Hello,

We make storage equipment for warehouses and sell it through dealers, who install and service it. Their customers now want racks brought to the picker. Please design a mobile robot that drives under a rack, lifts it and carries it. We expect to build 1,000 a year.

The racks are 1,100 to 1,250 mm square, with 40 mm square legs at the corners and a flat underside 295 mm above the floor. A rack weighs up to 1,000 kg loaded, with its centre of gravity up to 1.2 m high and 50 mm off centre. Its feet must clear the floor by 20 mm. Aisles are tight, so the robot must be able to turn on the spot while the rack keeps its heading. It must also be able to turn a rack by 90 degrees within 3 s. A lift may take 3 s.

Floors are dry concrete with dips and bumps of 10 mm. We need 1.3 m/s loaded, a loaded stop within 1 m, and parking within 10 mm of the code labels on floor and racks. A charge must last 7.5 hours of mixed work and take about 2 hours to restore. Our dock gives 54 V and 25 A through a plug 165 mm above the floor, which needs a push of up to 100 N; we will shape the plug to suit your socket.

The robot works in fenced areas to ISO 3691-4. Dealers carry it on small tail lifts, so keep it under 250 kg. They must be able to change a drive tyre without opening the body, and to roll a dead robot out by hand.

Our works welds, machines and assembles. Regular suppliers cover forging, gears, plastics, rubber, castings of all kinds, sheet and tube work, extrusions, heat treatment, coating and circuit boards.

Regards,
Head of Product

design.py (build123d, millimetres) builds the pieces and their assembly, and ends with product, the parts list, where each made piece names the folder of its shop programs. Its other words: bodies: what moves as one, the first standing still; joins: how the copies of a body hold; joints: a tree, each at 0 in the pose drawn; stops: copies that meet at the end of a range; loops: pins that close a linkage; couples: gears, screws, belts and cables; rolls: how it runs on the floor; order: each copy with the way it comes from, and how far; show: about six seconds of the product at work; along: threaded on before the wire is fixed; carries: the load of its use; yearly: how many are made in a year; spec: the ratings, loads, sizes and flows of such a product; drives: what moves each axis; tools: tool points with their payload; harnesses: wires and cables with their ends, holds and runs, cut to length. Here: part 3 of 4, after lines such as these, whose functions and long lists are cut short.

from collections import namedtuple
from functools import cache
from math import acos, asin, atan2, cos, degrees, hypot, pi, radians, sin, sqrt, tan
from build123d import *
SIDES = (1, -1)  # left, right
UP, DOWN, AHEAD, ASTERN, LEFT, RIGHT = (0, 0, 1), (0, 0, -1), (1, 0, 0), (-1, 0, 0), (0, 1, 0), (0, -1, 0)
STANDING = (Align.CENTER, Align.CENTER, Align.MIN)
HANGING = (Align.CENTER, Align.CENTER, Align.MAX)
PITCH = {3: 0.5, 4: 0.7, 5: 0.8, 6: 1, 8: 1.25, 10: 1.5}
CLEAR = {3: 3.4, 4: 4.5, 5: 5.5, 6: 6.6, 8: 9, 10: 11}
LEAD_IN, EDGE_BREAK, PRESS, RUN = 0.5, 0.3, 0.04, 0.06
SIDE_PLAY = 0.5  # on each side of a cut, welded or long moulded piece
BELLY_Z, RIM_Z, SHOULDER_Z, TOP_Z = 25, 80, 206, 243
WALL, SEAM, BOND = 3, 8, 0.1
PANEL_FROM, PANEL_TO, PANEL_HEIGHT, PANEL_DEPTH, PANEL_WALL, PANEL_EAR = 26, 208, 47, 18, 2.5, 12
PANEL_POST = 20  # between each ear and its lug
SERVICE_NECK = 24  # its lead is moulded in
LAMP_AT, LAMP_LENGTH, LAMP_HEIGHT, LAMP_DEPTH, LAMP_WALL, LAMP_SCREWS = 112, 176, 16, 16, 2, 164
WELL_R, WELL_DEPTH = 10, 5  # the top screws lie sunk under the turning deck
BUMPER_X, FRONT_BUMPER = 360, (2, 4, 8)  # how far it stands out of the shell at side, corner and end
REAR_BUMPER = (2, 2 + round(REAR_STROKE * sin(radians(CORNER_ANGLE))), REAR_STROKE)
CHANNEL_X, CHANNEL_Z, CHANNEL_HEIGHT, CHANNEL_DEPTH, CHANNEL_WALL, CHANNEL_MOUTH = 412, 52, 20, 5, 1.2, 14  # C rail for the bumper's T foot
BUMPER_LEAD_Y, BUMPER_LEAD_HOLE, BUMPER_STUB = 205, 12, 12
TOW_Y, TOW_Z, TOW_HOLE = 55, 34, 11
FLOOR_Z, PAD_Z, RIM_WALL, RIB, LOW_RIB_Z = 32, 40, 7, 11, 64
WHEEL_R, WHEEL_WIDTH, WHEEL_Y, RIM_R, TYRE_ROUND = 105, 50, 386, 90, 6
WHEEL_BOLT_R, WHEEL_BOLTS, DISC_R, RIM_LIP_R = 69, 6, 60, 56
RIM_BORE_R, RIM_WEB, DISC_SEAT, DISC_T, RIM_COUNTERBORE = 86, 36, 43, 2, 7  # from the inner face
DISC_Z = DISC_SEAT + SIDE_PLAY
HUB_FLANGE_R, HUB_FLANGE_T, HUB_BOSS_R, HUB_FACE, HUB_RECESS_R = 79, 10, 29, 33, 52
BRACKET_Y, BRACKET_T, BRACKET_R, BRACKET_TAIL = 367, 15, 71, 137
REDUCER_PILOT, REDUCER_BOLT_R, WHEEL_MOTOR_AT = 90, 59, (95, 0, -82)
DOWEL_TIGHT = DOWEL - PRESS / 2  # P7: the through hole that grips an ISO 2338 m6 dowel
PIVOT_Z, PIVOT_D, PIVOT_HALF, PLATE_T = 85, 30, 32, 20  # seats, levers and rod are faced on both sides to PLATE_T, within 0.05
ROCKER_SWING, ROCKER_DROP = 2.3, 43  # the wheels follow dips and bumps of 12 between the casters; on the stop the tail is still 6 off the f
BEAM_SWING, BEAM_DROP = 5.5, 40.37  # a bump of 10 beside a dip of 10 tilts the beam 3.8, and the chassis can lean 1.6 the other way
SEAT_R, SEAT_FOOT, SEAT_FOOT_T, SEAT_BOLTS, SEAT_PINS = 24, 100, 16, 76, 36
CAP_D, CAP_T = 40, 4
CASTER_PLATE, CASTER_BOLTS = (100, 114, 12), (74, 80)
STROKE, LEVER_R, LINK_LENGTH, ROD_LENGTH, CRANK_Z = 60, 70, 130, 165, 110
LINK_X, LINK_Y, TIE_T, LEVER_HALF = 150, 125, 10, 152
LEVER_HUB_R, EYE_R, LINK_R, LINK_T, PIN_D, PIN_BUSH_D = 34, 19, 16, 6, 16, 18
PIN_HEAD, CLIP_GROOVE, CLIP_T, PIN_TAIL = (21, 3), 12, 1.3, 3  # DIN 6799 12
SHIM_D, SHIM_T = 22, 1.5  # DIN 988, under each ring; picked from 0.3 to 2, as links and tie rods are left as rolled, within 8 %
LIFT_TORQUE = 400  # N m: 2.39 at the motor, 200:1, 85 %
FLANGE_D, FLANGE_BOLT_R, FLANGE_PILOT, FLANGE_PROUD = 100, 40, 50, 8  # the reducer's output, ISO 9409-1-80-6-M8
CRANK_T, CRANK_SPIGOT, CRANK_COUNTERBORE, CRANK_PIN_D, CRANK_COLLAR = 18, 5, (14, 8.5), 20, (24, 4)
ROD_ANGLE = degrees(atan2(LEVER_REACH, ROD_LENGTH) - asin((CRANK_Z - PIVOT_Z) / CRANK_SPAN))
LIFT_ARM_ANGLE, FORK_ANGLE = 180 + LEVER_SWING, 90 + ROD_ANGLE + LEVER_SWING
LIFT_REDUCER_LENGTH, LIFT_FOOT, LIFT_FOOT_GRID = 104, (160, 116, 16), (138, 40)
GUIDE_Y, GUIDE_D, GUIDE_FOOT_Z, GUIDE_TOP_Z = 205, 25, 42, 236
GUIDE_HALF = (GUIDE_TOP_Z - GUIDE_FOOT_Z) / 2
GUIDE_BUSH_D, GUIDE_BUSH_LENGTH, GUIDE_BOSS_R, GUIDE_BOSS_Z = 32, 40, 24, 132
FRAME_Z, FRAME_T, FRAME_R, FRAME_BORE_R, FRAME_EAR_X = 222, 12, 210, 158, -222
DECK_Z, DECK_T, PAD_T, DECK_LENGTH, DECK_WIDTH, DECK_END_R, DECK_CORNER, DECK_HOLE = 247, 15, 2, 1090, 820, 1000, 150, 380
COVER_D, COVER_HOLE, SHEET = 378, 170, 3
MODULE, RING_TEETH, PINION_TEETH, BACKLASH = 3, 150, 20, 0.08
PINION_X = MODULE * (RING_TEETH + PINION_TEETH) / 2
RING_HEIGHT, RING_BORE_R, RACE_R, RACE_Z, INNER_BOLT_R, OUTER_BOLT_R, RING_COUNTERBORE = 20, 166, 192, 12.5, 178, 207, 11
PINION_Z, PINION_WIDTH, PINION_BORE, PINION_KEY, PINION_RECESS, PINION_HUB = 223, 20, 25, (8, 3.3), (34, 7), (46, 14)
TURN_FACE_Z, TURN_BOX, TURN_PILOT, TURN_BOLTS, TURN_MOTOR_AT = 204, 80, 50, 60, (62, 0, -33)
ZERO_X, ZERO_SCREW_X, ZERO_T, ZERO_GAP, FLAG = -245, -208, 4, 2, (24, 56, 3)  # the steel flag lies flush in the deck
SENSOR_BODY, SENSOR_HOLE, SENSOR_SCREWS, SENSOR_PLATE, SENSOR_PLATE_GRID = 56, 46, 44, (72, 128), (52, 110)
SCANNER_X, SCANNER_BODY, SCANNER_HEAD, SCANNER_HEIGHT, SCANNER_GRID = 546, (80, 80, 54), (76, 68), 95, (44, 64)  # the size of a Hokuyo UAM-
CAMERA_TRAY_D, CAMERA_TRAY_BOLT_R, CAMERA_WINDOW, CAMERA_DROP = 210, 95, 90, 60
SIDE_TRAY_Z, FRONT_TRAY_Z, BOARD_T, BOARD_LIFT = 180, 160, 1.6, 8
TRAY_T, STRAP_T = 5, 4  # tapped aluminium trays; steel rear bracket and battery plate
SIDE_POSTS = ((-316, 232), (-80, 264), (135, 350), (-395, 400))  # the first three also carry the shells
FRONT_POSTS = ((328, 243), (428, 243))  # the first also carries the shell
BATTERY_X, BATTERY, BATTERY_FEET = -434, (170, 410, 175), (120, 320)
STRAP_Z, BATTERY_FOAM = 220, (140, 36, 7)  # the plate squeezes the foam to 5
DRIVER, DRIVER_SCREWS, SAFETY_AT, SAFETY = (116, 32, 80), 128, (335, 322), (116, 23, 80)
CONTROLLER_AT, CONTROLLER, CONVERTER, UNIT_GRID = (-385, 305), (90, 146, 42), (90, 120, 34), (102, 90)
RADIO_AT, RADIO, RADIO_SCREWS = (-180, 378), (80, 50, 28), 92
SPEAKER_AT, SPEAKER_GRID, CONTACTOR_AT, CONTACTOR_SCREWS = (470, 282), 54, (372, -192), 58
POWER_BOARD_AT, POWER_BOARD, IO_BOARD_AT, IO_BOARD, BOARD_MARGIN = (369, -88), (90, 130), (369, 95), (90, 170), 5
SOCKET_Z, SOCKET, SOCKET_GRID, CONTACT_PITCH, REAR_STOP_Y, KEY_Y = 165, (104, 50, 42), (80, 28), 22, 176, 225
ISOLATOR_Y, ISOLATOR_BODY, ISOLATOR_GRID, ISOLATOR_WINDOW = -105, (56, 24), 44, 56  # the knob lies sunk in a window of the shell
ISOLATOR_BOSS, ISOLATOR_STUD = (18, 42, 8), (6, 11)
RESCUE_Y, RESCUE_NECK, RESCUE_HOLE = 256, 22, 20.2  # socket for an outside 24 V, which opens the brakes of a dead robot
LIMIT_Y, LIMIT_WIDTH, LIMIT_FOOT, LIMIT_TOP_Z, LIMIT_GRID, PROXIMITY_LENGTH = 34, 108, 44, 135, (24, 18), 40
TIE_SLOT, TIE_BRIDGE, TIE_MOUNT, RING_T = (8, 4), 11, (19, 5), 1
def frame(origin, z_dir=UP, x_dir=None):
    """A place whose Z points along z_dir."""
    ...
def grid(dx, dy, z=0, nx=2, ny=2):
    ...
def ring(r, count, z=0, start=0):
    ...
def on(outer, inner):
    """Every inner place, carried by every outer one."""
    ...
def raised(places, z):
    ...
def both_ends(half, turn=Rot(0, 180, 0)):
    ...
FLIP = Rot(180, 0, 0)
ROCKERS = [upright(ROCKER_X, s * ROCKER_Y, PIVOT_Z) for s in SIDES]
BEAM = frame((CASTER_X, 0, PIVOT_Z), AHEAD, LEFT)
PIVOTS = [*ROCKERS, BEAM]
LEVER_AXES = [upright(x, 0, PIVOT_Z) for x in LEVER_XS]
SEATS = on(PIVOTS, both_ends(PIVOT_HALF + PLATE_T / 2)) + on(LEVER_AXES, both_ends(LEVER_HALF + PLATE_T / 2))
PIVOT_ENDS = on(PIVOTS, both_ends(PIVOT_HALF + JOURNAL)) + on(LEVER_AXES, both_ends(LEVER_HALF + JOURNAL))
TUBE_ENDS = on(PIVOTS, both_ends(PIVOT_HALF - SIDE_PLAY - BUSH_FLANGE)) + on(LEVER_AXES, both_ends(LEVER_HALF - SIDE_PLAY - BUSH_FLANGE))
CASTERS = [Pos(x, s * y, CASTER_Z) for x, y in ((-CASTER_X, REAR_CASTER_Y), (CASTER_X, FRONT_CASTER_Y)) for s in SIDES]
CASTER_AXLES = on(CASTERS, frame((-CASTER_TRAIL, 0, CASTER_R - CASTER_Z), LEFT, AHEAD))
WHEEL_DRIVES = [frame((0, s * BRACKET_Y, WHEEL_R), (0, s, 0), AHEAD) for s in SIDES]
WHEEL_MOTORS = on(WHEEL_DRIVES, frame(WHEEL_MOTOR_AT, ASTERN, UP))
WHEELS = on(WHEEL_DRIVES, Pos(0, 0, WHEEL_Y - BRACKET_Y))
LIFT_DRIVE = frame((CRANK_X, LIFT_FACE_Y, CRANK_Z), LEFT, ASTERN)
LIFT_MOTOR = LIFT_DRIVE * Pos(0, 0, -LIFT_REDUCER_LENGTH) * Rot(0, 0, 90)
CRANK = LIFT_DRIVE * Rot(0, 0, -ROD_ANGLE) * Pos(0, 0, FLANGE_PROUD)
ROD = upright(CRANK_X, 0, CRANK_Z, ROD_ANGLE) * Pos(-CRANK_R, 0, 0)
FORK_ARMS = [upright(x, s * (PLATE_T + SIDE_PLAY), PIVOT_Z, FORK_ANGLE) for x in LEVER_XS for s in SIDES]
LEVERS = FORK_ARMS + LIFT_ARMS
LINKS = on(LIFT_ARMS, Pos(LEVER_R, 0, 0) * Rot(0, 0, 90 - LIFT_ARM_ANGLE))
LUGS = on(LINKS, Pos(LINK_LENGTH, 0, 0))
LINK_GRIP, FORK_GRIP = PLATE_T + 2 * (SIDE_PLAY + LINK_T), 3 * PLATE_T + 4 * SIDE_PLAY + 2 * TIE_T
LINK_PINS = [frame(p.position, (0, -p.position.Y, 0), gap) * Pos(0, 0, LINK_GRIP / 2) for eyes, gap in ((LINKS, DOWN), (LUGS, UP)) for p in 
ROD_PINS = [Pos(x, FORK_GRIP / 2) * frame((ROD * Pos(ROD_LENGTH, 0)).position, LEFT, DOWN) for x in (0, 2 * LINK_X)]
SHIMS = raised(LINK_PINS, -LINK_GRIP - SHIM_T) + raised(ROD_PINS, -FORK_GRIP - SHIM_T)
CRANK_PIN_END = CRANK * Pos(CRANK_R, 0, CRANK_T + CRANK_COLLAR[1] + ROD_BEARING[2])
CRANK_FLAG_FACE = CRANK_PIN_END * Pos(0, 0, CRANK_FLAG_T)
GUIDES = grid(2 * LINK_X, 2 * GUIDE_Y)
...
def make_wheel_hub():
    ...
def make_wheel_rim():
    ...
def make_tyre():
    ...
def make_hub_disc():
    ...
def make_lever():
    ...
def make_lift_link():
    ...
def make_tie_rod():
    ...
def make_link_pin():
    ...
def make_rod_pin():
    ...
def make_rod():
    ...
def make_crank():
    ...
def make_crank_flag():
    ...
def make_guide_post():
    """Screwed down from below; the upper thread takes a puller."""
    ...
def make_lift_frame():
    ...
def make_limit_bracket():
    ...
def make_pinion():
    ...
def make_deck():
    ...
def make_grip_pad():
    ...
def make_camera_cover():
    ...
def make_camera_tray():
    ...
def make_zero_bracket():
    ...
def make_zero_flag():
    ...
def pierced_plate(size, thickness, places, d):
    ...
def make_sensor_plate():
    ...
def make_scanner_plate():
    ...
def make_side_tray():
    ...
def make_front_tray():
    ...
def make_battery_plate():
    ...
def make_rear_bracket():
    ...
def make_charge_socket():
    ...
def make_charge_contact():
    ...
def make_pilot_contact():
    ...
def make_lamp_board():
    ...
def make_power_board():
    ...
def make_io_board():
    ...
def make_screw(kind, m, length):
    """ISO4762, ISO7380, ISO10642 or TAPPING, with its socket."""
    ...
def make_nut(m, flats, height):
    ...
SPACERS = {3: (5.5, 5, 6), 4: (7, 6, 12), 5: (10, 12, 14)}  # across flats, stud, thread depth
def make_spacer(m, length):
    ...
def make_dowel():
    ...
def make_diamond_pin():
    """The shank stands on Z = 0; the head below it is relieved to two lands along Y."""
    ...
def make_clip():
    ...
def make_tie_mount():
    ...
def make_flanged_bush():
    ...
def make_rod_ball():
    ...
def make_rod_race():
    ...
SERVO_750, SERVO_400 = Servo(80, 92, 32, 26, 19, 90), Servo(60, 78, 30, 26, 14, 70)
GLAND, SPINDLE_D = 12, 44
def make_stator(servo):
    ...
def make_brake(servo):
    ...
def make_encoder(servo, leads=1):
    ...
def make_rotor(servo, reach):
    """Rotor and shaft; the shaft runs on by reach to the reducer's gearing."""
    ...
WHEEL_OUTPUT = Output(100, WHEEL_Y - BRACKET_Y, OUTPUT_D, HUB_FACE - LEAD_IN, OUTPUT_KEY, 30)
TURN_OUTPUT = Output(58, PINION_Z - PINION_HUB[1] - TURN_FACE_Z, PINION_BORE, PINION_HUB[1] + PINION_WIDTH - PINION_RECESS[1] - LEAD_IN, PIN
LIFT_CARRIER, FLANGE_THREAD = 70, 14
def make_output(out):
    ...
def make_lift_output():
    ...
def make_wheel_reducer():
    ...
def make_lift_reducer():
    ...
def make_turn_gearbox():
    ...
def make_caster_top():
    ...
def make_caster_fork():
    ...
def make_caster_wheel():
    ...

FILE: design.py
def make_slewing_ring():
    with BuildPart() as inner:
        add(washer(2 * RACE_R - 1, 2 * RING_BORE_R, RING_HEIGHT))
        add(Pos(0, 0, RACE_Z - 3.5) * washer(2 * RACE_R + 8, 2 * RACE_R - 4, 7))
        with Locations(raised(INNER_BOLTS, RING_HEIGHT)):
            CounterBoreHole(CLEAR[8] / 2, 7.5, RING_COUNTERBORE)
        with Locations(RING_DOWELS):
            Hole(DOWEL_TIGHT / 2)
        with Locations(raised(COVER_SCREWS, RING_HEIGHT)):
            Hole(2, 10)
    return inner.part


def make_slewing_gear():
    top = DECK_Z - FRAME_Z
    with BuildPart() as outer:
        extrude(Pos(0, 0, top) * gear_outline(RING_TEETH, 180 / RING_TEETH), RING_HEIGHT, dir=DOWN)
        Hole(RACE_R)
        with Locations((0, 0, RACE_Z)):
            Cylinder(RACE_R + 4 + RUN, 7 + RUN, mode=Mode.SUBTRACT)
        with Locations(DECK_BOLTS):
            Hole(5)
    return outer.part


# Plugs: width, height, depth in the socket
PLUGS = {"XT60": (15.5, 8.2, 8), "XT90": (21, 10, 10), "SB50": (35.5, 16, 15), "Mega-Fit 2x3": (18.4, 13, 11), "Mini-Fit 2x2": (9.6, 9.6, 9), "RJ45": (13.5, 13, 13), "JST VH 2": (7.9, 8.5, 7),
         **{f"Micro-Fit 2x{k}": (3 * k + 0.9, 6.9, 6) for k in (2, 3, 4, 5, 11)}, "Micro-Fit 2x1": (6.9, 3.9, 6)}
# Sockets of each unit: mouth and plug
SOCKETS = {
    "driver": {name: (Pos(x, 0, DRIVER[2] + 4), plug) for name, x, plug in
               (("control", -44, "Micro-Fit 2x4"), ("supply", -18, "XT60"), ("motor", 13, "Mega-Fit 2x3"), ("encoder", 44, "Micro-Fit 2x5"))},
    "safety": {"loop": (Pos(30, 0, SAFETY[2] + 4), "Micro-Fit 2x11"), "left": (Pos(-42, 0, SAFETY[2] + 4), "Micro-Fit 2x3"),
               "right": (frame((SAFETY[0] / 2 + 2, 0, SAFETY[2] - 12), AHEAD, LEFT), "Micro-Fit 2x3")},
    "stop": {"contacts": (Pos(0, 0, -33) * FLIP, "Micro-Fit 2x2")},
    "button": {"contacts": (Pos(0, 0, -25) * FLIP, "Micro-Fit 2x1")},
    "key": {"contacts": (Pos(0, 0, -27) * FLIP, "Micro-Fit 2x1")},
    "rescue": {"contacts": (Pos(0, 0, -RESCUE_NECK - 1) * FLIP, "JST VH 2")},
    "speaker": {"coil": (Pos(0, 0, 34), "Micro-Fit 2x1")},
    "controller": {name: (frame((CONTROLLER[0] / 2 + 2, y, 16), AHEAD, LEFT), plug) for name, y, plug in
                   (("floor", -50, "RJ45"), ("rack", -26, "RJ45"), ("scanner", -2, "RJ45"), ("service", 19, "RJ45"), ("link", 39, "Micro-Fit 2x2"), ("radio", 60, "RJ45"))},
    "converter": {"power": (frame((CONVERTER[0] / 2 + 2, -27, 14), AHEAD, LEFT), "Mini-Fit 2x2")},
    "radio": {"lan": (frame((-RADIO[0] / 2 - 2, -13, 16), ASTERN, LEFT), "RJ45")},
    "battery": {"power": (frame((BATTERY[0] / 2 + 4, -165, 158), AHEAD, LEFT), "SB50"), "data": (frame((BATTERY[0] / 2 + 2, 170, 158), AHEAD, LEFT), "Micro-Fit 2x2"),
                "charge": (frame((-60, -BATTERY[1] / 2 - 2, 145), RIGHT, UP), "XT90"), "pilot": (frame((-60, -BATTERY[1] / 2 - 2, 115), RIGHT, UP), "Micro-Fit 2x1")},
    "camera": {"lan": (frame((SENSOR_BODY / 2 + 2, 0, 24), AHEAD, LEFT), "RJ45")},
    "scanner": {"lan": (frame((-20, SCANNER_BODY[1] / 2 + 2, 36), LEFT, AHEAD), "RJ45"), "field": (frame((-SCANNER_BODY[0] / 2 - 2, -12, 40), ASTERN, LEFT), "Micro-Fit 2x3")},
}


def add_sockets(unit):
    for mouth, plug in SOCKETS[unit].values():
        w, h, depth = PLUGS[plug]
        add(mouth * Pos(-w / 2 - 1.8, -h / 2 - 1.8, -depth - 1) * Solid.make_box(w + 3.6, h + 3.6, depth + 1))
        add(mouth * Pos(-w / 2 - 0.3, -h / 2 - 0.3, -depth) * Solid.make_box(w + 0.6, h + 0.6, depth), mode=Mode.SUBTRACT)
        add(mouth * Pos(-w / 3, -0.6, -depth) * Solid.make_box(2 * w / 3, 1.2, depth - 1.5))


def make_unit(unit, size, screws, fins=0):
    """A cased unit on a foot plate, with cooling grooves in its top."""
    with BuildPart() as case:
        Box(*size, align=STANDING)
        chamfer(case.edges().group_by(Axis.Z)[-1], 1.5)
        add(pierced_plate((2 * max(p.position.X for p in screws) + 10, size[1]), SHEET, screws, CLEAR[4]))
        if fins:
            with Locations(grid(0, size[1] / (fins + 1), size[2], 1, fins)):
                Box(size[0], 5, 10, mode=Mode.SUBTRACT)
        add_sockets(unit)
    return case.part


def make_battery():
    with BuildPart() as pack:
        Box(*BATTERY, align=STANDING)
        fillet(pack.edges().filter_by(Axis.Z), 6)
        with Locations(grid(*BATTERY_FEET)):
            Cylinder(7.8, 6, align=HANGING)
        with BuildSketch(Plane.YZ.offset(15)):
            with Locations((110, BATTERY[2]), (-110, BATTERY[2])):
                RectangleRounded(110, 40, 12)
                RectangleRounded(96, 28, 6, mode=Mode.SUBTRACT)
        extrude(amount=8, both=True)
        add_sockets("battery")
    return pack.part


def make_battery_foam():
    with BuildPart() as foam:
        Box(*BATTERY_FOAM, align=HANGING)
    return foam.part


def sensor_body(size, pattern, m):
    with BuildPart() as body:
        Box(*size, align=STANDING)
        fillet(body.edges().filter_by(Axis.Z), 4)
        with Locations(pattern):
            Cylinder(m / 2, 8, align=STANDING, mode=Mode.SUBTRACT)
    return body.part


def make_camera():
    with BuildPart() as camera:
        add(sensor_body((SENSOR_BODY, SENSOR_BODY, 42), SENSOR_PATTERN, 3))
        revolve(half_section([(0, 0), (22, 0), (22, -4), (11, -4), (9, -1), (0, -1)]), Axis.Z)
        with Locations(ring(16.5, 8, -4)):
            Cylinder(2.5, 1, align=HANGING)
        add_sockets("camera")
    return camera.part


def make_scanner():
    body, foot, crown = SCANNER_BODY[2], SCANNER_HEAD[0] / 2, SCANNER_HEAD[1] / 2
    with BuildPart() as scanner:
        add(sensor_body(SCANNER_BODY, SCANNER_PATTERN, 5))
        revolve(half_section([(0, body), (foot, body), (foot, body + 8), (crown, SCANNER_HEIGHT), (0, SCANNER_HEIGHT)]), Axis.Z)
        chamfer(scanner.edges().sort_by(Axis.Z)[-1], 2)
        add_sockets("scanner")
    return scanner.part


def make_speaker():
    with BuildPart() as speaker:
        add(pierced_plate((SPEAKER_GRID + 10,) * 2, SHEET, grid(SPEAKER_GRID, SPEAKER_GRID), CLEAR[4]))
        revolve(half_section([(0, SHEET), (29, SHEET), (18, 16), (20, 16), (20, 28), (0, 28)]), Axis.Z)
        Cone(27, 10, 10, align=STANDING, mode=Mode.SUBTRACT)
        add_sockets("speaker")
    return speaker.part


CONTACTOR_HEIGHT, STUD_LENGTH, CONTACTOR_STUDS = 46, 10, grid(24, 0, ny=1)


def make_contactor():
    with BuildPart() as contactor:
        add(pierced_plate((CONTACTOR_SCREWS + 12, 24), SHEET, grid(CONTACTOR_SCREWS, 0, ny=1), CLEAR[4]))
        Cylinder(22, CONTACTOR_HEIGHT, align=STANDING)
        with Locations(raised(CONTACTOR_STUDS, CONTACTOR_HEIGHT)):
            Cylinder(2.5, STUD_LENGTH, align=STANDING)
    return contactor.part


def make_isolator():
    size, depth = ISOLATOR_BODY
    with BuildPart() as switch:
        add(pierced_plate((size, size), SHEET, ISOLATOR_SCREWS, CLEAR[4]))
        Cylinder(size / 2 - 3, depth, align=STANDING)
        Cylinder(size / 2 - 7, depth + 3, align=STANDING)
        with BuildSketch():
            SlotOverall(size - 16, 10, rotation=90)
        extrude(amount=depth + 14)
        fillet(switch.edges().group_by(Axis.Z)[-1], 2)
        with Locations(frame((0, 10, depth + 8), AHEAD)):
            Cylinder(2.5, 12, mode=Mode.SUBTRACT)  # for a padlock
        with BuildSketch():
            RectangleRounded(*ISOLATOR_BOSS[:2], 5)
        extrude(amount=-ISOLATOR_BOSS[2])
        with Locations(ISOLATOR_STUDS):
            Cylinder(ISOLATOR_STUD[0] / 2, ISOLATOR_STUD[1], align=STANDING)
    return switch.part


def make_rescue_socket():
    """IEC 61076-2-111, T-coded, sunk in its shroud under a flat cap."""
    with BuildPart() as socket:
        revolve(half_section([(0, -RESCUE_NECK), (10, -RESCUE_NECK), (10, 0), (12, 0), (12, 1.5), (9.5, 1.5), (9.5, 2), (9, 2.5), (0, 2.5)]), Axis.Z)
        add_sockets("rescue")
    return socket.part


def make_stop_switch():
    with BuildPart() as switch:
        with BuildSketch():
            RectangleRounded(60, 38, 3)
        extrude(amount=2)
        Cylinder(14, 7, align=STANDING)
        Cylinder(11, 32, align=HANGING)
        add_sockets("stop")
    return switch.part


def make_stop_button():
    with BuildPart() as head:
        revolve(half_section([(0, 7), (10, 7), (10, 10), (16, 12), (16, 19), (0, 19)]), Axis.Z)
        fillet(head.edges().sort_by(Axis.Z)[-1], 4)
    return head.part


def make_push_button():
    with BuildPart() as button:
        revolve(half_section([(0, -24), (8, -24), (8, 0), (9.2, 0), (8.5, 2.5), (6.5, 2.5), (6, 4), (0, 4)]), Axis.Z)
        add_sockets("button")
    return button.part


def make_key_switch():
    with BuildPart() as switch:
        revolve(half_section([(0, -26), (9.5, -26), (9.5, 0), (11.5, 0), (10, 4), (7, 4), (7, 5), (0, 5)]), Axis.Z)
        with Locations((0, 0, 5)):
            Box(2, 8, 10, mode=Mode.SUBTRACT)
        add_sockets("key")
    return switch.part


def make_service_socket():
    """IEC 60603-7 jack with its two link lamps."""
    with BuildPart() as socket:
        with BuildSketch():
            RectangleRounded(22, 22, 2)
        extrude(amount=2)
        Cylinder(9.5, SERVICE_NECK, align=HANGING)
        with Locations((0, -3, 2)):
            Box(12, 8, 13, align=HANGING, mode=Mode.SUBTRACT)
        with Locations(on(Pos(0, 6, 2), grid(12, 0, ny=1))):
            Box(5, 3, 1, align=STANDING)
    return socket.part


def add_m8_socket(mouth):
    """IEC 61076-2-104."""
    add(mouth * Pos(0, 0, -7) * washer(8.4, 4, 7), mode=Mode.SUBTRACT)


def make_proximity_sensor():
    with BuildPart() as sensor:
        Cylinder(6, PROXIMITY_LENGTH, align=STANDING)
        add_m8_socket(Pos(0, 0, PROXIMITY_LENGTH))
    return sensor.part


BUMPER_SOCKET = BUMPER_LEAD * Pos(0, 0, -BUMPER_STUB) * FLIP


def make_bumper(proud, tow_holes=()):
    """Skinned foam with the switching mat behind its face, a T foot, and a socket that passes the chassis's wall."""
    with BuildPart() as bumper:
        extrude(plan(BELLY_Z, 0, [-v for v in proud]), RIM_Z - SIDE_PLAY - BELLY_Z, dir=UP)
        split(bisect_by=Plane.YZ.offset(BUMPER_X))
        add([hull(BELLY_Z - 1, RIM_Z, -BOND, wall_plan), rail(0.6)], mode=Mode.SUBTRACT)
        with Locations(LAMPS[:2]):
            Box(LAMP_LENGTH + 2 * SIDE_PLAY, LAMP_HEIGHT + 2 * SIDE_PLAY, 60, mode=Mode.SUBTRACT)
        with Locations(BUMPER_SOCKET):
            Cylinder(BUMPER_LEAD_HOLE / 2 - SIDE_PLAY, BUMPER_STUB + CHANNEL_DEPTH, align=HANGING)
        for place in tow_holes:
            with Locations(place):
                Cylinder(TOW_HOLE / 2, 60, mode=Mode.SUBTRACT)
        add_m8_socket(BUMPER_SOCKET)
    return bumper.part


POST_LENGTHS = {"Side post": SIDE_TRAY_Z - PAD_Z, "Front post": FRONT_TRAY_Z - PAD_Z, "Battery post": STRAP_Z - PAD_Z,
                "Shell post": TOP_Z - WELL_DEPTH - WALL - SIDE_TRAY_Z - TRAY_T, "Nose post": TOP_Z - WELL_DEPTH - WALL - FRONT_TRAY_Z - TRAY_T}

DOWELS = [*on(WHEEL_DRIVES, raised(BRACKET_DOWELS, -14)), *raised(RING_DOWELS, FRAME_Z - FRAME_T), *on(SEATS, raised(SEAT_DOWELS, -14))]
# Screws: standard, thread, length, places
SCREWS = {
    "Seat screw": ("ISO4762", 10, 30, on(SEATS, raised(SEAT_SCREWS, SEAT_FOOT_T))),
    "Bracket screw": ("ISO4762", 10, 35, on(WHEEL_DRIVES, on(raised(BRACKET_BOLTS, -PLATE_T), FLIP))),
    "Reducer screw": ("ISO4762", 8, 30, on(WHEEL_DRIVES, raised(REDUCER_BOLTS, BRACKET_T))),
    "Caster screw": ("ISO4762", 8, 16, on(CASTERS, on(grid(*CASTER_BOLTS, -5), FLIP))),
    "Cap screw": ("ISO7380", 8, 16, raised(PIVOT_ENDS + raised(WHEELS, HUB_FACE), CAP_T)),
    "Shaft screw": ("ISO7380", 8, 12, raised(PINION_END, 2)),
    "Crank flag screw": ("ISO10642", 8, 20, [CRANK_FLAG_FACE]),
    "Wheel screw": ("ISO4762", 6, 16, on(WHEELS, ring(WHEEL_BOLT_R, WHEEL_BOLTS, WHEEL_WIDTH - RIM_COUNTERBORE))),
    "Foot screw": ("ISO4762", 10, 30, raised(LIFT_FOOT_BOLTS, LIFT_FOOT[2])),
    "Crank screw": ("ISO4762", 8, 20, on(CRANK, raised(FLANGE_BOLTS, CRANK_T - CRANK_COUNTERBORE[1]))),  # class 12.9
    "Ring screw": ("ISO4762", 8, 20, raised(INNER_BOLTS, COVER_Z - RING_COUNTERBORE)),
    "Deck screw": ("ISO10642", 10, 30, raised(DECK_BOLTS, DECK_Z + DECK_T)),
    "Guide screw": ("ISO10642", 8, 30, GUIDE_SCREWS),
    "Gearbox screw": ("ISO10642", 6, 30, TURN_SCREWS),
    "Zero screw": ("ISO10642", 5, 14, raised(ZERO_SCREWS, FRAME_Z + ZERO_T)),
    "Flag screw": ("ISO10642", 4, 12, on(Pos(ZERO_X, 0, DECK_Z), on(FLAG_SCREWS, FLIP))),
    "Cover screw": ("ISO10642", 4, 8, raised(COVER_SCREWS + ring(CAMERA_TRAY_BOLT_R, 2), COVER_Z + SHEET)),
    "Sensor screw": ("ISO7380", 3, 8, on(on(CAMERAS, Pos(0, 0, -SHEET) * FLIP), SENSOR_PATTERN)),
    "Scanner screw": ("ISO7380", 5, 10, on(SCANNER * Pos(0, 0, -SHEET) * FLIP, SCANNER_PATTERN)),
    "Plate screw": ("ISO4762", 4, 10, raised(SENSOR_PLATE_SCREWS + FLOOR_UNIT_SCREWS + SPEAKER_SCREWS + on(RACK_PLATE, grid(*SENSOR_PLATE_GRID)), SHEET)),
    "Unit screw": ("ISO4762", 4, 8, raised(on(TRAY_UNITS, grid(*UNIT_GRID)) + on(RADIO_PLACE, grid(RADIO_SCREWS, 0, ny=1))
                                           + on(CONTACTOR, grid(CONTACTOR_SCREWS, 0, ny=1)), SHEET)),
    "Angle screw": ("ISO4762", 5, 12, raised(on(LIMIT_BRACKET, LIMIT_SCREWS), SHEET) + raised(on(REAR_BRACKET, REAR_SCREWS), STRAP_T)),
    "Tray screw": ("ISO4762", 5, 12, raised(mirrored(SIDE_POSTS[3:], SIDE_TRAY_Z) + mirrored(FRONT_POSTS[1:], FRONT_TRAY_Z), TRAY_T)
                   + raised(POST_FEET[12:], STRAP_Z - PAD_Z + STRAP_T)),
    "Board screw": ("ISO7380", 3, 6, raised(BOARD_SCREWS, BOARD_Z + BOARD_T)),
    "Lamp screw": ("TAPPING", 2.9, 9.5, on(LAMP_BOARDS, on(grid(LAMP_SCREWS, 0, ny=1), FLIP))),
    "Socket screw": ("ISO7380", 4, 8, on(CHARGE_SOCKET, grid(*SOCKET_GRID, WALL)) + on(ISOLATOR, raised(ISOLATOR_SCREWS, SHEET))),
    "Panel screw": ("ISO7380", 4, 12, on(PANEL, PANEL_SCREWS)),
    "Arch screw": ("ISO10642", 4, 12, on(ARCHES, ARCH_SCREWS)),
    "Bumper screw": ("ISO7380", 3, 8, on(ENDS, raised(bumper_screws(), CHANNEL_WALL))),
    "Side screw": ("ISO7380", 5, 16, SIDE_SCREWS),
    "Top screw": ("ISO7380", 5, 12, TOP_SCREWS),
}


def screws(name):
    *size, places = SCREWS[name]
    return each(make_screw(*size), places)


if __name__ == "__main__":
    assembly = Compound(children=[
        Pos() * make_chassis(),  # Chassis-1
        Pos() * make_front_shell(),  # Front shell-1
        Pos() * make_rear_shell(),  # Rear shell-1
        Pos() * make_slot_liner(),  # Slot liner-1
        PANEL * make_switch_panel(),  # Switch panel-1
        *each(make_spacer(4, PANEL_POST), PANEL_POSTS),  # Panel post
        *each(make_wheel_arch(), ARCHES),  # Wheel arch
        *each(make_lamp_lens(), LAMPS),  # Lamp lens
        *each(make_lamp_board(), LAMP_BOARDS),  # Lamp board
        *each(make_bumper_channel(), ENDS),  # Bumper channel
        ENDS[0] * make_bumper(FRONT_BUMPER, TOW_HOLES),  # Front bumper-1
        ENDS[1] * make_bumper(REAR_BUMPER),  # Rear bumper-1

        *each(make_bearing_seat(), SEATS),  # Bearing seat
        *each(make_rocker(), ROCKERS),  # Rocker
        BEAM * make_caster_beam(),  # Caster beam-1
        *each(make_pivot_boss(), PIVOTS),  # Pivot boss
        *each(make_pivot_pin(), PIVOTS),  # Pivot pin
        *each(make_flanged_bush(), TUBE_ENDS),  # Flanged bush
        *each(make_end_cap(), PIVOT_ENDS + raised(WHEELS, HUB_FACE)),  # End cap
        *each(make_caster_plate(), CASTERS),  # Caster plate
        *each(make_caster_top(), CASTERS),  # Caster top
        *each(make_caster_fork(), CASTERS),  # Caster fork
        *each(make_caster_wheel(), CASTER_AXLES),  # Caster wheel

        *each(make_drive_bracket(), WHEEL_DRIVES),  # Drive bracket
        *each(make_dowel(), DOWELS),  # Dowel
        *each(make_wheel_reducer(), WHEEL_DRIVES),  # Wheel reducer
        *each(make_output(WHEEL_OUTPUT), WHEEL_DRIVES),  # Wheel output
        *each(make_stator(SERVO_750), WHEEL_MOTORS),  # Wheel stator
        *each(make_rotor(SERVO_750, WHEEL_MOTOR_AT[0] - SPINDLE_D / 2), WHEEL_MOTORS),  # Wheel rotor
        *each(make_brake(SERVO_750), WHEEL_MOTORS),  # Wheel brake
        *each(make_encoder(SERVO_750, 2), WHEEL_MOTORS),  # Wheel encoder
        *each(make_wheel_hub(), WHEELS),  # Wheel hub
        *each(make_wheel_rim(), WHEELS),  # Wheel rim
        *each(make_tyre(), WHEELS),  # Tyre
        *each(make_hub_disc(), raised(WHEELS, DISC_Z)),  # Hub disc

        *each(make_lever_shaft(), LEVER_AXES),  # Lever shaft
        *each(make_lever_tube(), LEVER_AXES),  # Lever tube
        *each(make_lever(), LEVERS),  # Lever
        *each(washer(PIN_BUSH_D + PRESS, PIN_D + RUN / 2, PLATE_T), raised(on(LEVERS, Pos(LEVER_R, 0)) + LUGS + on(ROD, Pos(ROD_LENGTH, 0)), -PLATE_T / 2)),  # Pin bush
        *each(make_lift_link(), on(LINKS, both_ends((LINK_GRIP - LINK_T) / 2, FLIP))),  # Lift link
        *each(make_tie_rod(), on(FORK_ARMS[0] * Pos(LEVER_R, 0, PLATE_T + SIDE_PLAY) * Rot(0, 0, -FORK_ANGLE), both_ends((FORK_GRIP - TIE_T) / 2, FLIP))),  # Tie rod
        *each(make_link_pin(), LINK_PINS),  # Link pin
        *each(make_rod_pin(), ROD_PINS),  # Rod pin
        *each(washer(SHIM_D, PIN_D + RUN, SHIM_T), SHIMS),  # Shim washer
        *each(make_clip(), raised(SHIMS, -CLIP_T)),  # Retaining ring
        ROD * make_rod(),  # Rod-1
        ROD * make_rod_race(),  # Rod bearing race-1
        ROD * make_rod_ball(),  # Rod bearing ball-1
        CRANK * make_crank(),  # Crank-1
        CRANK * FLANGE_DOWEL * make_diamond_pin(),  # Diamond pin-1
        CRANK_PIN_END * make_crank_flag(),  # Crank flag-1
        LIFT_DRIVE * make_lift_reducer(),  # Lift reducer-1
        LIFT_DRIVE * Rot(0, 0, -ROD_ANGLE) * make_lift_output(),  # Lift output-1
        LIFT_MOTOR * make_stator(SERVO_750),  # Lift stator-1
        LIFT_MOTOR * make_rotor(SERVO_750, LIFT_REDUCER_LENGTH - LIFT_CARRIER + 10),  # Lift rotor-1
        LIFT_MOTOR * make_brake(SERVO_750),  # Lift brake-1
        LIFT_MOTOR * make_encoder(SERVO_750),  # Lift encoder-1
        *each(make_guide_post(), raised(GUIDES, GUIDE_FOOT_Z + GUIDE_HALF)),  # Guide post
        *each(washer(GUIDE_BUSH_D + PRESS, GUIDE_D + 0.1, GUIDE_BUSH_LENGTH), raised(GUIDES, GUIDE_BOSS_Z)),  # Guide bush
        Pos() * make_lift_frame(),  # Lift frame-1
        LIMIT_BRACKET * make_limit_bracket(),  # Limit bracket-1
        *each(make_proximity_sensor(), PROXIMITY),  # Proximity sensor
        *each(make_nut(12, 18, 6), SENSOR_NUTS),  # Sensor nut

        Pos(0, 0, FRAME_Z) * make_slewing_ring(),  # Slewing ring-1
        Pos(0, 0, FRAME_Z) * make_slewing_gear(),  # Slewing gear-1
        Pos(PINION_X, 0, PINION_Z) * make_pinion(),  # Pinion-1
        PINION_END * washer(30, 8.4, 2),  # Pinion washer-1
        TURN_DRIVE * make_turn_gearbox(),  # Turn reducer-1
        Pos(PINION_X, 0, TURN_FACE_Z) * make_output(TURN_OUTPUT),  # Turn output-1
        TURN_MOTOR * make_stator(SERVO_400),  # Turn stator-1
        TURN_MOTOR * make_rotor(SERVO_400, TURN_MOTOR_AT[0] - SPINDLE_D / 2),  # Turn rotor-1
        TURN_MOTOR * make_brake(SERVO_400),  # Turn brake-1
        TURN_MOTOR * make_encoder(SERVO_400),  # Turn encoder-1
        Pos(0, 0, FRAME_Z) * make_zero_bracket(),  # Zero bracket-1
        Pos(ZERO_X, 0, DECK_Z) * make_zero_flag(),  # Zero flag-1
        Pos(0, 0, DECK_Z) * make_deck(),  # Deck-1
        Pos(0, 0, DECK_Z + DECK_T) * make_grip_pad(),  # Grip pad-1
        Pos(0, 0, COVER_Z) * make_camera_cover(),  # Camera cover-1
        Pos(0, 0, COVER_Z - TRAY_T) * make_camera_tray(),  # Camera tray-1

        *each(make_sensor_plate(), [SENSOR_PLATES[0], RACK_PLATE]),  # Sensor plate
        SENSOR_PLATES[1] * make_scanner_plate(),  # Scanner plate-1
        *each(make_spacer(4, CAMERA_DROP), on(RACK_PLATE, grid(*SENSOR_PLATE_GRID, -CAMERA_DROP))),  # Camera post
        *each(make_camera(), CAMERAS),  # Code camera
        SCANNER * make_scanner(),  # Scanner-1
        *each(make_side_tray(), SIDE_TRAYS),  # Side tray
        Pos(0, 0, FRONT_TRAY_Z) * make_front_tray(),  # Front tray-1
        *each(make_spacer(5, POST_LENGTHS["Side post"]), POST_FEET[:8]),  # Side post
        *each(make_spacer(5, POST_LENGTHS["Front post"]), POST_FEET[8:12]),  # Front post
        *each(make_spacer(5, POST_LENGTHS["Battery post"]), POST_FEET[12:]),  # Battery post
        *each(make_spacer(5, POST_LENGTHS["Shell post"]), mirrored(SIDE_POSTS[:3], SIDE_TRAY_Z + TRAY_T)),  # Shell post
        *each(make_spacer(5, POST_LENGTHS["Nose post"]), mirrored(FRONT_POSTS[:1], FRONT_TRAY_Z + TRAY_T)),  # Nose post
        *each(make_spacer(3, BOARD_LIFT), raised(BOARD_SCREWS, FRONT_TRAY_Z + TRAY_T)),  # Board spacer
        Pos(*POWER_BOARD_AT, BOARD_Z) * make_power_board(),  # Power board-1
        Pos(*IO_BOARD_AT, BOARD_Z) * make_io_board(),  # IO board-1
        BATTERY_PLACE * make_battery(),  # Battery-1
        Pos(0, 0, STRAP_Z) * make_battery_plate(),  # Battery plate-1
        Pos(BATTERY_X, 0, STRAP_Z) * make_battery_foam(),  # Battery foam-1
        *each(make_unit("driver", DRIVER, grid(DRIVER_SCREWS, 0, ny=1)), FLOOR_UNITS[:4]),  # Servo driver
        FLOOR_UNITS[4] * make_unit("safety", SAFETY, grid(DRIVER_SCREWS, 0, ny=1)),  # Safety controller-1
        TRAY_UNITS[0] * make_unit("controller", CONTROLLER, grid(*UNIT_GRID), 13),  # Controller-1
        TRAY_UNITS[1] * make_unit("converter", CONVERTER, grid(*UNIT_GRID), 11),  # Converter-1
        RADIO_PLACE * make_unit("radio", RADIO, grid(RADIO_SCREWS, 0, ny=1)),  # Radio-1
        CONTACTOR * make_contactor(),  # Contactor-1
        Pos(*SPEAKER_AT, PAD_Z) * make_speaker(),  # Speaker-1
        REAR_BRACKET * make_rear_bracket(),  # Rear bracket-1
        CHARGE_SOCKET * make_charge_socket(),  # Charge socket-1
        *each(make_charge_contact(), raised(CONTACTS[:2], WALL)),  # Charge contact
        CONTACTS[2] * Pos(0, 0, WALL) * make_pilot_contact(),  # Pilot contact-1
        *each(make_nut(6, 10, 5.2), on(CONTACTS + raised(CONTACTS, -5.2 - RING_T), FLIP)),  # Contact nut
        *each(make_nut(5, 8, 4.7), on(CONTACTOR, raised(CONTACTOR_STUDS, CONTACTOR_HEIGHT + RING_T))),  # Stud nut
        ISOLATOR * make_isolator(),  # Isolator-1
        *each(make_nut(6, 10, 5.2), on(ISOLATOR, raised(ISOLATOR_STUDS, RING_T))),  # Isolator nut
        RESCUE_SOCKET * make_rescue_socket(),  # Rescue socket-1
        RESCUE_SOCKET * Pos(0, 0, -WALL - BOND / 2) * FLIP * make_nut(20, 24, 4),  # Rescue nut-1
        *each(make_tie_mount(), TIE_MOUNTS),  # Tie mount
        *each(make_stop_switch(), STOP_BUTTONS),  # Stop switch
        *each(make_stop_button(), STOP_BUTTONS),  # Stop button
        *each(make_nut(22, 27, 4), [STOP_BUTTONS[0] * Pos(0, 0, -PANEL_WALL) * FLIP, STOP_BUTTONS[1] * Pos(0, 0, -WALL - BOND / 2) * FLIP]),  # Stop nut
        *each(make_push_button(), BUTTONS),  # Push button
        *each(make_nut(16, 19, 3), on(raised(BUTTONS, -PANEL_WALL), FLIP)),  # Button nut
        KEY_SWITCH * make_key_switch(),  # Key switch-1
        SERVICE_SOCKET * make_service_socket(),  # Service socket-1
        *each(make_nut(19, 22, 3), on(raised(KEY_SWITCH, -WALL - BOND / 2) + raised(SERVICE_SOCKET, -PANEL_WALL), FLIP)),  # Key nut

        *screws("Seat screw"),  # Seat screw
        *screws("Bracket screw"),  # Bracket screw
        *screws("Reducer screw"),  # Reducer screw
        *screws("Caster screw"),  # Caster screw
        *screws("Cap screw"),  # Cap screw
        *screws("Shaft screw"),  # Shaft screw
        *screws("Crank flag screw"),  # Crank flag screw
        *screws("Wheel screw"),  # Wheel screw
        *screws("Foot screw"),  # Foot screw
        *screws("Crank screw"),  # Crank screw
        *screws("Ring screw"),  # Ring screw
        *screws("Deck screw"),  # Deck screw
        *screws("Guide screw"),  # Guide screw
        *screws("Gearbox screw"),  # Gearbox screw
        *screws("Zero screw"),  # Zero screw
        *screws("Flag screw"),  # Flag screw
        *screws("Cover screw"),  # Cover screw
        *screws("Sensor screw"),  # Sensor screw
        *screws("Scanner screw"),  # Scanner screw
        *screws("Plate screw"),  # Plate screw
        *screws("Unit screw"),  # Unit screw
        *screws("Angle screw"),  # Angle screw
        *screws("Tray screw"),  # Tray screw
        *screws("Board screw"),  # Board screw
        *screws("Lamp screw"),  # Lamp screw
        *screws("Socket screw"),  # Socket screw
        *screws("Panel screw"),  # Panel screw
        *screws("Arch screw"),  # Arch screw
        *screws("Bumper screw"),  # Bumper screw
        *screws("Side screw"),  # Side screw
        *screws("Top screw"),  # Top screw
    ])


# ---------------------------------------------------------------- product
def n(piece, first=1, last=None):
    """Names of a piece's copies, from first to last."""
    return [f"{piece}-{k}" for k in range(first, (last or first) + 1)]


def lot(piece, k, count):
    """The k-th lot of count copies."""
    return n(piece, count * (k - 1) + 1, count * k)


def one_each(k, *pieces):
    return [f"{piece}-{k}" for piece in pieces]


def way(place, sign=1):
    return [round(sign * v, 6) for v in Plane(place).z_dir]


def spot(place):
    return [round(v, 3) for v in place.position]


def put(copies, source=UP, travel=60):
    return {"put": copies, "from": source, "travel": travel}


def group(name, first, *steps):
    return {"group": name, "steps": [{"put": first}, *steps]}


def threads(places, d, length, male=False, pitch=None):
    """Threads that run along -Z of their places."""
    return [{"male": male, "d": d, "pitch": pitch or PITCH[d], "from": spot(p), "to": spot(p * Pos(0, 0, -length))} for p in places]


def bought(name, material, finish, grams, **more):
    return {"bought": name, "material": material, "finish": finish, "grams": grams, **more}


def hinge(name, carrier, place, axis=None, **more):
    return {"name": name, "type": "hinge", "on": carrier, "moves": name, "at": spot(place), "axis": axis or way(place), **more}


ORANGE, BLACK, DARK = "#e8590f plastic", "#1d1e1c paint", "#2a2b29 plastic"
S355, ALUMINIUM, SHAFTING = "structural steel S355", "aluminium 5052-H32", "hardened shaft steel"
MADE = [
    ("aluminium A356", BLACK, "Chassis"),  # the foundry delivers both castings in temper T6
    ("ABS", ORANGE, "Front shell", "Rear shell", "Slot liner", "Switch panel"),
    ("ABS", DARK, "Wheel arch"),
    ("PC", "#4d6bff clear", "Lamp lens"),
    ("PA6-GF30 V0", DARK, "Charge socket"),
    ("TPU", "#242522 rubber", "Tyre"),  # polyurethane of 93 Shore A
    ("rubber NBR", "#34352f rubber", "Grip pad"),
    ("FR4", "green", "Lamp board", "Power board", "IO board"),
    ("aluminium 6063-T6", BLACK, "Bumper channel"),
    ("aluminium 6061-T6", BLACK, "Deck"),
    (ALUMINIUM, "#34352f paint", "Camera cover", "Camera tray"),
    (ALUMINIUM, "aluminium", "Sensor plate", "Scanner plate", "Side tray", "Front tray", "Limit bracket"),
    (S355, "dark grey paint", "Rocker", "Caster beam", "Pivot boss", "Caster plate", "Lever tube", "Lever"),
    (S355, "zinc steel", "Bearing seat", "Drive bracket", "Lift link", "Tie rod", "Rod", "Battery plate", "Rear bracket"),
    ("mild steel S235", "zinc steel", "End cap", "Zero bracket", "Zero flag", "Crank flag"),
    ("mild steel S235", BLACK, "Hub disc"),
    (SHAFTING, "steel", "Pivot pin", "Lever shaft", "Guide post"),
    ("alloy steel 42CrMo4", "blackened steel", "Link pin", "Rod pin", "Crank"),
    ("case-hardening steel 16MnCr5", "steel", "Pinion"),
    ("cast iron", BLACK, "Wheel hub", "Wheel rim"),
    ("aluminium A356", "grey paint", "Lift frame"),
    ("brass C360", "brass", "Charge contact", "Pilot contact"),
]
pieces = {name: {"folder": name.lower().replace(" ", "_"), "material": material, "finish": finish} for material, finish, *names in MADE for name in names}
pieces.update({name: {"bought": f"{kind} {'' if kind == 'TAPPING' else 'M'}{m}x{length}"} for name, (kind, m, length, _) in SCREWS.items()})
# Side, top, arch and panel screws hold ABS, which liquid threadlocker cracks: they go in dry, with a polyamide patch to DIN 267-28
# Every other screw and spacer that goes into metal is set with medium threadlocker
for name in ("Wheel screw", "Cover screw", "Sensor screw", "Deck screw"):
    pieces[name]["finish"] = "blackened steel"
pieces["Side screw"]["finish"] = "zinc steel"
for name, m, length in [*[(name, 5, length) for name, length in POST_LENGTHS.items()], ("Camera post", 4, CAMERA_DROP), ("Panel post", 4, PANEL_POST), ("Board spacer", 3, BOARD_LIFT)]:
    pieces[name] = {"bought": f"hexagon spacer M{m} x {length}, male-female", "material": "steel", "finish": "zinc steel",
                    "threads": threads([Pos()], m, SPACERS[m][1], True) + threads([Pos(0, 0, length)], m, SPACERS[m][2])}

GEARMOTOR_PARTS = ("reducer", "stator", "brake", "encoder", "output", "rotor")
GEARMOTOR_LOOKS = ("aluminium", "black paint", "dark grey paint", "black plastic", "steel", "steel")
for unit, title, grams in (("Wheel", "750 W with right-angle planetary reducer 20:1", (3900, 1600, 600, 200, 1500, 800)),
                           ("Lift", "750 W with foot-mounted planetary reducer 200:1, output flange on crossed rollers for 800 N m of tilt", (6600, 1600, 600, 200, 2400, 800)),
                           ("Turn", "400 W with right-angle hypoid gearbox 50:1", (1300, 900, 400, 120, 800, 380))):
    for part, look, weight in zip(GEARMOTOR_PARTS, GEARMOTOR_LOOKS, grams):
        pieces[f"{unit} {part}"] = bought(f"servo gearmotor 48 V 3000 rpm {title}, brake 24 V, encoder 2500 lines" + " with a separate sin/cos safety output" * (unit == "Wheel"),
                                          "steel", look, weight)
for unit, out, tapped in (("Wheel", WHEEL_OUTPUT, threads(REDUCER_BOLTS, 8, 18)), ("Turn", TURN_OUTPUT, threads(grid(TURN_BOLTS, TURN_BOLTS), 6, 14))):
    pieces[f"{unit} reducer"]["threads"] = tapped
    pieces[f"{unit} output"]["threads"] = threads([Pos(0, 0, out.shoulder + out.length)], 8, 19)
pieces["Lift output"]["threads"] = threads(raised(FLANGE_BOLTS, FLANGE_PROUD), 8, FLANGE_THREAD)

CASTER_NAME, SLEWING_NAME = "twin-wheel swivel castor 80 mm, 400 kg", "sealed four-point slewing bearing, module 3, 150 teeth"
STOP_NAME, SENSOR_THREADS = "emergency stop switch 22 mm, 2 NC, 24 V 3 A", threads(on(SENSOR_PATTERN, FLIP), 3, 8)
pieces.update({
    "Caster top": bought(CASTER_NAME, "steel", "zinc steel", 500),
    "Caster fork": bought(CASTER_NAME, "steel", "zinc steel", 700),
    "Caster wheel": bought(CASTER_NAME, "polyurethane", "#8a3b22 plastic", 700),
    "Slewing ring": bought(SLEWING_NAME, "steel", "steel", 4400, threads=threads(raised(COVER_SCREWS, RING_HEIGHT), 4, 10)),
    "Slewing gear": bought(SLEWING_NAME, "steel", "blackened steel", 6400, threads=threads(raised(DECK_BOLTS, DECK_Z - FRAME_Z), 10, RING_HEIGHT)),
    "Rod bearing race": bought("PTFE-lined spherical plain bearing GE20UK", "steel", "steel", 35),

    "Rod bearing ball": bought("PTFE-lined spherical plain bearing GE20UK", "steel", "steel", 30),
    "Flanged bush": bought("PTFE-lined flanged bush 30 x 34 x 26", "bronze", "bronze", 48),
    "Pin bush": bought("PTFE-lined bush 16 x 18 x 20", "bronze", "bronze", 8),
    "Guide bush": bought("graphite-plugged bronze bush 25 x 32 x 40", "bronze", "bronze", 100),
    "Dowel": {"bought": "ISO2338 8x24"},
    "Diamond pin": bought("hardened diamond locating pin with shoulder, head 8 x 10, shank 6 n6 x 9", "steel", "steel", 5),
    "Shim washer": bought("shim washer DIN 988 16 x 22 x 1.5", "steel", "steel", 2),
    "Retaining ring": {"bought": "DIN6799 12"},
    "Pinion washer": bought("large washer 8.4 x 30 x 2", "steel", "zinc steel", 10),
    "Sensor nut": {"bought": "ISO4035 M12x1"},
    "Contact nut": {"bought": "ISO4032 M6"},
    "Isolator nut": {"bought": "ISO4032 M6"},
    "Stud nut": {"bought": "ISO4032 M5"},
    "Tie mount": bought("self-adhesive cable tie mount 19 x 19", "PA6", "white plastic", 1),
    "Proximity sensor": bought("inductive proximity sensor M12 for steel only, PNP, 24 V, 3 mm, M8 socket", "brass", "chrome", 25,
                               threads=threads([Pos(0, 0, PROXIMITY_LENGTH)], 12, PROXIMITY_LENGTH, True, 1)),
    "Front bumper": bought("foam safety bumper 55 x 22, two opening contacts, 24 V, M8 socket", "rubber EPDM", "#1d1e1c rubber", 450),
    "Rear bumper": bought("foam safety bumper 55 x 54, two opening contacts, 24 V, M8 socket", "rubber EPDM", "#1d1e1c rubber", 800),
    "Code camera": bought("code reading camera with ring light, PoE 5 W", "aluminium", "black paint", 220, threads=SENSOR_THREADS),
    "Scanner": bought("safety laser scanner 80 x 80 x 95, 24 V 6 W, Ethernet, two OSSD outputs, switched fields", "aluminium", "black plastic", 800,
                      threads=threads(on(SCANNER_PATTERN, FLIP), 5, 8)),
    "Battery": bought("LiFePO4 battery 48 V 40 Ah with BMS, protection and thermistor; charge port with 40 A fuse and pilot relay", "steel", "#27406b paint", 18000),
    "Battery foam": bought("self-adhesive EPDM foam strip 140 x 36 x 7", "foam", "black rubber", 6),
    "Servo driver": bought("servo driver 48 V 20 A, 60 A peak, CANopen, STO, quick-stop input, brake output with its own supply", "aluminium", "dark grey paint", 420),
    "Safety controller": bought("configurable safety controller 24 V 4 W, CANopen, speed and direction monitor for two sin/cos encoders, delayed outputs to 2.5 A, contactor monitoring",
                                "PC", "#e3c21b plastic", 230),
    "Controller": bought("fanless main controller 24 V 20 W with five-port PoE switch", "aluminium", "aluminium", 750),
    "Converter": bought("DC-DC converter 48 V to 24 V 8 A, with output diode", "aluminium", "aluminium", 500),
    "Radio": bought("Wi-Fi client with built-in aerials, PoE 4 W", "ABS", "white plastic", 120),
    "Contactor": bought("DC contactor 48 V 100 A, coil 24 V 5 W, mirror contact", "PA6", "black plastic", 200,
                        threads=threads(raised(CONTACTOR_STUDS, CONTACTOR_HEIGHT + STUD_LENGTH), 5, STUD_LENGTH, True)),
    "Isolator": bought("battery isolator switch 60 V 100 A, lockable knob, M6 studs", "PA6", "#d3202a plastic", 150,
                       threads=threads(raised(ISOLATOR_STUDS, ISOLATOR_STUD[1]), *ISOLATOR_STUD, True)),
    "Rescue socket": bought("sunk panel inlet M12 power, T-coded, 63 V 12 A, with cap", "brass", "chrome", 30, threads=threads([Pos()], 20, RESCUE_NECK, True, 1.5)),
    "Rescue nut": bought("panel nut M20x1.5", "brass", "chrome", 4, threads=threads([Pos(0, 0, 4)], 20, 4, pitch=1.5)),
    "Speaker": bought("speaker 8 ohm 3 W, 64 mm", "steel", "black paint", 110),
    "Stop switch": bought(STOP_NAME, "PA6", "#d9b01c plastic", 30, threads=threads([Pos()], 22, 32, True, 1)),
    "Stop button": bought(STOP_NAME, "PA6", "#d3202a plastic", 8),
    "Stop nut": bought("panel nut M22x1", "PA6", "black plastic", 2, threads=threads([Pos(0, 0, 4)], 22, 4, pitch=1)),
    "Push button": bought("push button 16 mm, 1 NO, 24 V 1 A", "PA6", "black plastic", 10, threads=threads([Pos()], 16, 24, True, 1)),
    "Button nut": bought("panel nut M16x1", "brass", "chrome", 3, threads=threads([Pos(0, 0, 3)], 16, 3, pitch=1)),
    "Key switch": bought("key switch 19 mm, 1 NO, 24 V 1 A", "zinc", "chrome", 35, threads=threads([Pos()], 19, 26, True, 1)),
    "Service socket": bought("RJ45 panel socket 19 mm with link lamps and lead", "zinc", "steel", 25, threads=threads([Pos()], 19, SERVICE_NECK, True, 1)),
    "Key nut": bought("panel nut M19x1", "brass", "chrome", 3, threads=threads([Pos(0, 0, 3)], 19, 3, pitch=1)),
})


def gearmotor(unit, k=1, parts=GEARMOTOR_PARTS):
    return [f"{unit} {part}-{k}" for part in parts]


def from_both_ends(piece, k, place):
    return [put([copy], way(place, sign)) for copy, sign in zip(lot(piece, k, 2), SIDES)]


def pivot_steps(k, pin, place):
    """Bushes, pin, seats and end caps of the k-th pivot."""
    return [*from_both_ends("Flanged bush", k, place), put([pin], way(place), 400), *from_both_ends("Bearing seat", k, place),
            *from_both_ends("End cap", k, place), *from_both_ends("Cap screw", k, place)]


def link_pin_steps(first, reach):
    """Four link pins, each with its shim."""
    return [put(n(piece, k), way(LINK_PINS[k - 1], sign), travel) for k in range(first, first + 4) for piece, sign, travel in (("Link pin", 1, reach), ("Shim washer", -1, 10))]


def caster_steps(k):
    return [put(one_each(k, "Caster top", "Caster fork", "Caster wheel"), DOWN), put(lot("Caster screw", k, 4), DOWN, 120)]


def caster_mount(k):
    return [*one_each(k, "Caster plate", "Caster top"), *lot("Caster screw", k, 4)]


FLOOR_MOUNTS = n("Tie mount", 1, 7) + n("Tie mount", 15)
bodies, joints, joins, couples, drives, stops = {"chassis": n("Chassis")}, [], [], [], [], []
joins += [[dowel, "Chassis-1", "press"] for dowel in n("Dowel", 7, 26)]
order = [{"put": n("Chassis")}, put(n("Dowel", 7, 26)), put(n("Guide post", 1, 4)), put(n("Guide screw", 1, 4), DOWN), put(FLOOR_MOUNTS)]

# Rockers, each with its drive unit, wheel and rear caster
for k, side, out, inward in ((1, "left", LEFT, RIGHT), (2, "right", RIGHT, LEFT)):
    rocker, wheel, rotor = f"{side} rocker", f"{side} wheel", f"{side} rotor"
    bodies[rocker] = [*one_each(k, "Rocker", "Pivot boss", "Drive bracket"), *lot("Flanged bush", k, 2), *lot("Dowel", k, 2), *caster_mount(k),
                      *gearmotor("Wheel", k, GEARMOTOR_PARTS[:4]), *lot("Bracket screw", k, 4), *lot("Reducer screw", k, 8)]
    bodies[wheel] = [*one_each(k, "Wheel output", "Wheel hub", "Wheel rim", "Tyre", "Hub disc"), *one_each(10 + k, "End cap", "Cap screw"), *lot("Wheel screw", k, 6)]
    bodies[rotor] = n("Wheel rotor", k)
    joints += [hinge(rocker, "chassis", ROCKERS[k - 1], LEFT, range=[-ROCKER_SWING, ROCKER_SWING], holds_by="load"),
               hinge(wheel, rocker, WHEELS[k - 1] * Pos(0, 0, WHEEL_WIDTH / 2), LEFT), hinge(rotor, rocker, WHEEL_MOTORS[k - 1])]
    stops += [{"joint": rocker, "at": s * ROCKER_SWING, "between": [f"Rocker-{k}", "Chassis-1"]} for s in SIDES]
    couples += [{"follows": rotor, "drive": wheel, "ratio": 20, "between": one_each(k, "Wheel rotor", "Wheel output"), "unit": True}]
    drives += [{"joint": wheel, "by": one_each(k, "Wheel stator", "Wheel rotor"), "rated": 44, "peak": 110, "speed": 820, "brake": True}]
    joins += [[*one_each(k, "Pivot boss", "Rocker"), "weld"], [*one_each(k, "Caster plate", "Rocker"), "weld"], [*one_each(k, "Tyre", "Wheel rim"), "overmould"],
              [*one_each(k, "Hub disc", "Wheel rim"), "glue"], *[[dowel, f"Rocker-{k}", "press"] for dowel in lot("Dowel", k, 2)]]
    order += [group(f"{side} drive", n("Drive bracket", k), put(gearmotor("Wheel", k), inward), put(lot("Reducer screw", k, 8), out)),
              group(rocker, n("Rocker", k), put(n("Pivot boss", k), out), put(n("Caster plate", k), inward), put(lot("Dowel", k, 2), out), *caster_steps(k),
                    put([f"@{side} drive"], out, 160), put(lot("Bracket screw", k, 4), inward), *pivot_steps(k, f"Pivot pin-{k}", ROCKERS[k - 1])),
              put([f"@{rocker}"], UP, 200), put(lot("Seat screw", k, 4)),
              put(n("Wheel hub", k), out), put(n("End cap", 10 + k), out), put(n("Cap screw", 10 + k), out),
              group(wheel, n("Wheel rim", k), {"put": n("Tyre", k), "in_place": "poured"}, put(n("Hub disc", k), inward)),
              put([f"@{wheel}"], out), put(lot("Wheel screw", k, 6), out)]

# Caster beam and casters
bodies["caster beam"] = ["Caster beam-1", "Pivot boss-3", *lot("Flanged bush", 3, 2), *caster_mount(3), *caster_mount(4)]
joints += [hinge("caster beam", "chassis", BEAM, range=[-BEAM_SWING, BEAM_SWING], holds_by="load")]
stops += [{"joint": "caster beam", "at": s * BEAM_SWING, "between": ["Caster beam-1", "Chassis-1"]} for s in SIDES]
joins += [[copy, "Caster beam-1", "weld"] for copy in ("Pivot boss-3", *n("Caster plate", 3, 4))]
joins += [[bush, tube, "press"] for k, tube in enumerate(n("Pivot boss", 1, 3) + n("Lever tube", 1, 2), 1) for bush in lot("Flanged bush", k, 2)]
for k, carrier in enumerate(("left rocker", "right rocker", "caster beam", "caster beam"), 1):
    bodies[f"caster swivel {k}"], bodies[f"caster wheel {k}"] = n("Caster fork", k), n("Caster wheel", k)
    joints += [hinge(f"caster swivel {k}", carrier, CASTERS[k - 1]), hinge(f"caster wheel {k}", f"caster swivel {k}", CASTER_AXLES[k - 1])]
order += [group("beam", n("Caster beam"), put(n("Pivot boss", 3), AHEAD), put(n("Caster plate", 3, 4), DOWN), *caster_steps(3), *caster_steps(4),
                *pivot_steps(3, "Pivot pin-3", BEAM)), put(["@beam"], UP, 200), put(lot("Seat screw", 3, 4))]

# Floor camera and scanner
for k, name, sensor, mount in ((1, "floor camera", "Code camera-1", "Sensor"), (2, "scanner", "Scanner-1", "Scanner")):
    order += [group(name, n(f"{mount} plate"), put([sensor]), put(n(f"{mount} screw", 1, 4), DOWN)), put([f"@{name}"], UP, 100), put(lot("Plate screw", k, 4))]

# Lift: crank, rod, two lever shafts tied together, four links, and the frame on its guide posts
# Each pin is free to turn, and is listed with the links or tie rods that carry it
for k, name in ((1, "rear levers"), (2, "front levers")):
    levers, bushes = lot("Lever", k, 2) + lot("Lever", k + 2, 2), lot("Pin bush", k, 2) + lot("Pin bush", k + 2, 2)
    bodies[name] = [f"Lever tube-{k}", *levers, *bushes, *lot("Flanged bush", k + 3, 2)]
    joints += [hinge(name, "chassis", LEVER_AXES[k - 1], LEFT)]
    joins += [[lever, f"Lever tube-{k}", "weld"] for lever in levers] + [[bush, lever, "press"] for bush, lever in zip(bushes, levers)]
    order += [group(name, n("Lever tube", k), *[put([lever], out, 200) for lever, out in zip(levers, (LEFT, RIGHT) * 2)],
                    *[put([bush], out, 30) for bush, out in zip(bushes, (LEFT, RIGHT) * 2)], *pivot_steps(k + 3, f"Lever shaft-{k}", LEVER_AXES[k - 1])),
              put([f"@{name}"], UP, 200), put(lot("Seat screw", k + 3, 4))]
bodies["lift crank"] = [*one_each(1, "Lift output", "Crank", "Rod bearing ball", "Crank flag", "Crank flag screw", "Diamond pin"), *n("Crank screw", 1, 6)]
bodies["lift rotor"], bodies["rod"] = n("Lift rotor"), [*one_each(1, "Rod", "Rod bearing race"), "Pin bush-13"]
bodies["tie rods"] = n("Tie rod", 1, 2) + n("Rod pin", 1, 2) + n("Shim washer", 9, 10) + n("Retaining ring", 9, 10)
bodies["lift"] = [*one_each(1, "Lift frame", "Slewing ring", "Zero bracket", "Camera cover", "Camera tray"), *n("Guide bush", 1, 4), *n("Pin bush", 9, 12),
                  *gearmotor("Turn", 1, GEARMOTOR_PARTS[:4]), *n("Gearbox screw", 1, 4), *n("Dowel", 5, 6), *n("Ring screw", 1, 8), *n("Zero screw", 1, 2),
                  "Proximity sensor-3", *n("Sensor nut", 5, 6), "Code camera-2", "Tie mount-11", *lot("Sensor screw", 2, 4), *n("Cover screw", 1, 6),
                  "Sensor plate-2", *n("Camera post", 1, 4), *n("Plate screw", 23, 26)]
joints += [hinge("lift crank", "chassis", CRANK, RIGHT, range=[0, 180]), hinge("lift rotor", "chassis", LIFT_MOTOR, RIGHT),
           hinge("rod", "lift crank", ROD, LEFT), hinge("tie rods", "rear levers", ROD * Pos(ROD_LENGTH, 0), LEFT),
           {"name": "lift", "type": "slide", "on": "chassis", "moves": "lift", "at": [0, 0, FRAME_Z], "axis": UP, "range": [0, STROKE]}]
loops = [{"between": ["rod", "tie rods"], "at": spot(ROD * Pos(ROD_LENGTH, 0)), "axis": LEFT},
         {"between": ["tie rods", "front levers"], "at": spot(ROD_PINS[1] * Pos(0, 0, -FORK_GRIP / 2)), "axis": LEFT}]
couples += [{"follows": "lift rotor", "drive": "lift crank", "ratio": 200, "between": ["Lift rotor-1", "Lift output-1"], "unit": True}]
drives += [{"joint": "lift crank", "by": ["Lift stator-1", "Lift rotor-1"], "rated": LIFT_TORQUE, "peak": 2 * LIFT_TORQUE, "speed": 90, "brake": True}]
joins += [["Rod bearing race-1", "Rod-1", "press"], ["Pin bush-13", "Rod-1", "press"], ["Diamond pin-1", "Crank-1", "press"],
          *[[copy, "Lift frame-1", "press"] for copy in n("Guide bush", 1, 4) + n("Pin bush", 9, 12)]]
order += [group("rod", n("Rod"), put(one_each(1, "Rod bearing race", "Rod bearing ball"), RIGHT), put(n("Pin bush", 13), LEFT)),
          group("crank", n("Crank"), put(n("Diamond pin"), RIGHT)),
          group("lift drive", gearmotor("Lift"), put(["@crank"], LEFT), put(n("Crank screw", 1, 6), LEFT), put(["@rod"], LEFT),
                put(n("Crank flag"), LEFT), put(n("Crank flag screw"), LEFT)),
          put(["@lift drive"], UP, 200), put(n("Foot screw", 1, 6)), put(n("Tie rod", 1, 2)), put(n("Rod pin", 1, 2), LEFT, 95),
          put(n("Shim washer", 9, 10), RIGHT, 10), put(n("Retaining ring", 9, 10), UP, 25),
          group("limits", n("Limit bracket"), put(n("Proximity sensor", 1, 2), LEFT), put(n("Sensor nut", 1, 2), RIGHT), put(n("Sensor nut", 3, 4), LEFT)),
          put(["@limits"], UP, 150), put(n("Angle screw", 1, 4)), put(n("Lift link", 1, 8))]
